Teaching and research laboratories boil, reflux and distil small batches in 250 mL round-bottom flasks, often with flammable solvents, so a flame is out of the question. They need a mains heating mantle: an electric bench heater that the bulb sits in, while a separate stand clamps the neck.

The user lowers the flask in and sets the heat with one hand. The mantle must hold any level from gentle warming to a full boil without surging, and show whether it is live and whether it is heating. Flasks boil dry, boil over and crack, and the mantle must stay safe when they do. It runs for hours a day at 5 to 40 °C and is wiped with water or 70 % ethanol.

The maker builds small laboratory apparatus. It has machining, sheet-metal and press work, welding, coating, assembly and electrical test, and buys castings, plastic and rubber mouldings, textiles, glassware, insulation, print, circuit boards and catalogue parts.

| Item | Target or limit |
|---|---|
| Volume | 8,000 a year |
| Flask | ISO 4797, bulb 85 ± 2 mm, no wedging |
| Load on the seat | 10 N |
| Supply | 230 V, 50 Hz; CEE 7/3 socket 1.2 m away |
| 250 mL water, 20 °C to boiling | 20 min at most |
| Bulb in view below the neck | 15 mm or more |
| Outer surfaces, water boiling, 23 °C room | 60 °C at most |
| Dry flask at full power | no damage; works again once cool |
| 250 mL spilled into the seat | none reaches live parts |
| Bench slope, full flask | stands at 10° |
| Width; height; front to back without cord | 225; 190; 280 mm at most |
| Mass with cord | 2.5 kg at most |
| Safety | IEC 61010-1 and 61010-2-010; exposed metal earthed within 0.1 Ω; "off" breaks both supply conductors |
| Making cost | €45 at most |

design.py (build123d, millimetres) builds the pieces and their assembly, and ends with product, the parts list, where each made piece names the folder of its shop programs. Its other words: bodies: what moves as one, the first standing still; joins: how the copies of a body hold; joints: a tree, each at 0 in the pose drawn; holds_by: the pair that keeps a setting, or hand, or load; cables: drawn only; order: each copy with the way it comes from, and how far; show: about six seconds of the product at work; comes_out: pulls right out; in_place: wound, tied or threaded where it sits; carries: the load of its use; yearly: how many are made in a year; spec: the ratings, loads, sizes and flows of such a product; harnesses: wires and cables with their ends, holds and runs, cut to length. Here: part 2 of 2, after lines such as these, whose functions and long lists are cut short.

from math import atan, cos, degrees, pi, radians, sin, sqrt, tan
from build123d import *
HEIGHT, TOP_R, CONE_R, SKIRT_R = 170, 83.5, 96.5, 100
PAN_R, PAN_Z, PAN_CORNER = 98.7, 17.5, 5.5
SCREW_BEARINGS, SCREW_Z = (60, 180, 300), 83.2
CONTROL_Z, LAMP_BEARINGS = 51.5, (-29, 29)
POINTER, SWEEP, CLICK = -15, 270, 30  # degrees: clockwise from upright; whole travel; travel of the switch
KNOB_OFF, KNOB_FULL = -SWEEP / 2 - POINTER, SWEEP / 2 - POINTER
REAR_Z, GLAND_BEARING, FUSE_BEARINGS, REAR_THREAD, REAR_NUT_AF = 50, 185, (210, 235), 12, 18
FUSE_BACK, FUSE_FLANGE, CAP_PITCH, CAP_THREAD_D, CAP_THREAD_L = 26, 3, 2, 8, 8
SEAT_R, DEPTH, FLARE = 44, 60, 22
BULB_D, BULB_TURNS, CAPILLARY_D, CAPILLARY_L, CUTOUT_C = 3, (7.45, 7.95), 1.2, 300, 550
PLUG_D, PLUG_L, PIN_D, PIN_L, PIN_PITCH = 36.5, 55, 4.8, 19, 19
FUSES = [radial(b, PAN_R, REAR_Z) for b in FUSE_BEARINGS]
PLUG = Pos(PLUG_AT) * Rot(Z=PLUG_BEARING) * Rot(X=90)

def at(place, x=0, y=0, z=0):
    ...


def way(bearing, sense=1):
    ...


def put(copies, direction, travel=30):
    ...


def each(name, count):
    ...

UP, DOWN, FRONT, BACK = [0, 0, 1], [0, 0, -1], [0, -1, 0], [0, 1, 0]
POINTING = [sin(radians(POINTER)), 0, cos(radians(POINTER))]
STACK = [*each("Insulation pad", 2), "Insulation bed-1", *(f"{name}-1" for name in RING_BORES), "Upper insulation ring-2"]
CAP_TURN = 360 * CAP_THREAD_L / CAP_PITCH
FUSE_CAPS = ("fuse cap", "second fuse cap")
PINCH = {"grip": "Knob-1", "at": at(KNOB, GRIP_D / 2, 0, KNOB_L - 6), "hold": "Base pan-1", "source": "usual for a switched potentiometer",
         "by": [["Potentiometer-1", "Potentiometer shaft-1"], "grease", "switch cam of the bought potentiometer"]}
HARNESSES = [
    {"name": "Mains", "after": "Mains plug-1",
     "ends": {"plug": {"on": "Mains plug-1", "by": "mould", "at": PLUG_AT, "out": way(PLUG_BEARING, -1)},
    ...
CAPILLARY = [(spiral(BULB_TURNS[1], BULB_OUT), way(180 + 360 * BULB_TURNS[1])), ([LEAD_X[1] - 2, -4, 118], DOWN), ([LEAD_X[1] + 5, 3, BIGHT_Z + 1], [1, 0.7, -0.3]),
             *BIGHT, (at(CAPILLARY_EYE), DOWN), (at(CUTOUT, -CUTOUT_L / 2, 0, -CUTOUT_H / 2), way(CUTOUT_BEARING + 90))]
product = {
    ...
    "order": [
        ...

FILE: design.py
        put(each("Standoff", 4), UP, 80), put(each("Standoff screw", 4), DOWN), put(["Regulator board-1"], UP, 80), put(each("Board screw", 4), UP, 80),
        put(["Tie mount-1"], UP, 80), put(["Mains plug-1", "Plug earth clip-1", *each("Plug pin", 2)], UP), put(["Lock washer-4"], UP, 80), put(["Earth nut-4"], UP, 80),
        # The cut-out is one sealed unit: its bulb goes up through the plate's open hole and the insulation's slots first, and is tied to the element last
        {"group": "plate", "steps": [
            {"put": ["Support plate-1"]}, put(["Grommet-1", "Drain sleeve-1"], DOWN), put(["Thermal cut-out-1"], DOWN), put(each("Cut-out screw", 2), UP),
            put(["Capillary grommet-1"], UP), put(["Earth stud-3"], UP), put(["Lock washer-3"], DOWN), put(["Earth nut-3"], DOWN)]},
        {"group": "insulation", "steps": [{"put": STACK[:1]}, *(put([layer], UP) for layer in STACK[1:])]},
        {"group": "nest", "steps": [{"put": ["Nest-1"]}, put(["Rim ring-1"], UP), {"put": ["Hem lacing-1"], "in_place": "tied"},
                                    {"put": ["Element-1"], "in_place": "wound"}, put(["Cut-out bulb-1"], DOWN, 60)]},
        {"group": "top", "steps": [
            {"put": ["Upper shell-1"]}, put(each("Bracket", 3), DOWN), put(["@nest"], DOWN, 100), put(["@insulation"], DOWN, 100), put(["@plate"], DOWN),
            put(each("Plate washer", 3), DOWN), put(each("Plate screw", 3), DOWN), put(["Lock washer-6"], DOWN), put(["Earth nut-6"], DOWN)]},
        put(["Lock washer-5"], UP, 80), put(["Earth nut-5"], UP, 80),
        put(["@top"], UP, 80),
        *[put([f"Shell screw-{k + 1}"], way(b)) for k, b in enumerate(SCREW_BEARINGS)],
        {"group": "knob", "steps": [{"put": ["Knob insert-1"]}, put(["Knob-1"], POINTING, 10)]},  # the knob is moulded round its insert, not pushed on
        put(["@knob"], FRONT), put(["Set screw-1"], [-k for k in POINTING], 10),
        *[step for k, b in enumerate(FUSE_BEARINGS, 1) for step in (
            {"group": f"cap{k}", "steps": [{"put": [f"Fuse cap-{k}"]}, put([f"Fuse-{k}"], way(b, -1))]}, put([f"@cap{k}"], way(b)))],
    ],
    "show": [
        {"move": {"heat": KNOB_OFF}, "seconds": 1}, {"move": {"heat": KNOB_OFF + CLICK}, "seconds": 0.6}, {"light": True, "seconds": 0.8},
        {"move": {"heat": KNOB_FULL}, "seconds": 2.4}, {"move": {"heat": 0}, "seconds": 1.2},
    ],
    "harnesses": HARNESSES,
    "cables": [{"d": CAPILLARY_D, "finish": "stainless steel", "through": [["housing", *stop] for stop in CAPILLARY]}],
    "carries": [{"on": ["Nest-1"], "newtons": 10}],
    "spec": {
        "size": [None, None, HEIGHT], "grams": 2000, "volts": 230, "watts": 150,
        "hot": {"Element-1": CUTOUT_C},
        "mates": [["Nest-1", "flask 250"]],  # ISO 4797, bulb 85
        "wetted": [], "meets": ["water", "ethanol"], "range_c": [5, 40],
        "acts": [
            {"act": "lift", "mate": "heating mantle", "grip": "Base pan-1", "at": [PAN_R, 0, CONTROL_Z], "by": ["weight"], "curve": [[0, 0], [1, 18], [50, 18]], "source": "worked"},
            {"act": "plug into the mains", "mate": "CEE 7/3 socket", "grip": "Mains plug-1", "at": at(PLUG, z=PLUG_L - 24), "by": ["contact springs of the socket"],
             "curve": [[0, 0], [4, 35], [PIN_L, 30]], "source": "usual for this plug"},
            {"act": "lower the flask into the nest", "mate": "250 mL round-bottom flask", "at": [0, 0, HEIGHT - DEPTH], "hold": "Base pan-1",
             "by": ["weight of the filled flask"], "curve": [[0, -3], [DEPTH - 1, -3], [DEPTH, 0]], "source": "worked"},
            {"act": "knob detent, from off", "joint": "heat", "from": KNOB_OFF, "to": KNOB_OFF + CLICK, **PINCH,
             "curve": [[KNOB_OFF, 10], [KNOB_OFF + 15, 50], [KNOB_OFF + 22, 0], [KNOB_OFF + CLICK, 12]]},
            {"act": "set the heat", "joint": "heat", "from": KNOB_OFF + CLICK, "to": KNOB_FULL, **PINCH,
             "curve": [[KNOB_OFF + CLICK, 15], [KNOB_OFF + 35, 12], [KNOB_FULL - 1, 12], [KNOB_FULL, 60]]},
            {"act": "knob detent, back to off", "joint": "heat", "from": KNOB_FULL, "to": KNOB_OFF, **PINCH,
             "curve": [[KNOB_FULL, 15], [KNOB_FULL - 5, 12], [KNOB_OFF + CLICK, 12], [KNOB_OFF + 15, 50], [KNOB_OFF + 8, 0], [KNOB_OFF, 10]]},
            {"act": "lift the flask out", "mate": "250 mL round-bottom flask", "at": [0, 0, HEIGHT - DEPTH], "hold": "Base pan-1",
             "by": ["weight of the filled flask"], "curve": [[0, 0], [1, 3], [DEPTH + 10, 3]], "source": "worked"},
            *({"act": f"unscrew the {name}", "joint": name, "from": 0, "to": CAP_TURN, "grip": f"Fuse cap-{k}", "at": at(p, z=FUSE_FLANGE + 4), "hold": "Base pan-1",
               "by": [[f"Fuse cap-{k}", f"Fuse holder-{k}"], "contact spring of the bought holder"], "curve": [[0, 100], [20, 25], [CAP_TURN, 5]], "source": "usual for this holder"}
              for k, (name, p) in enumerate(zip(FUSE_CAPS, FUSES), 1)),
        ],
    },
}
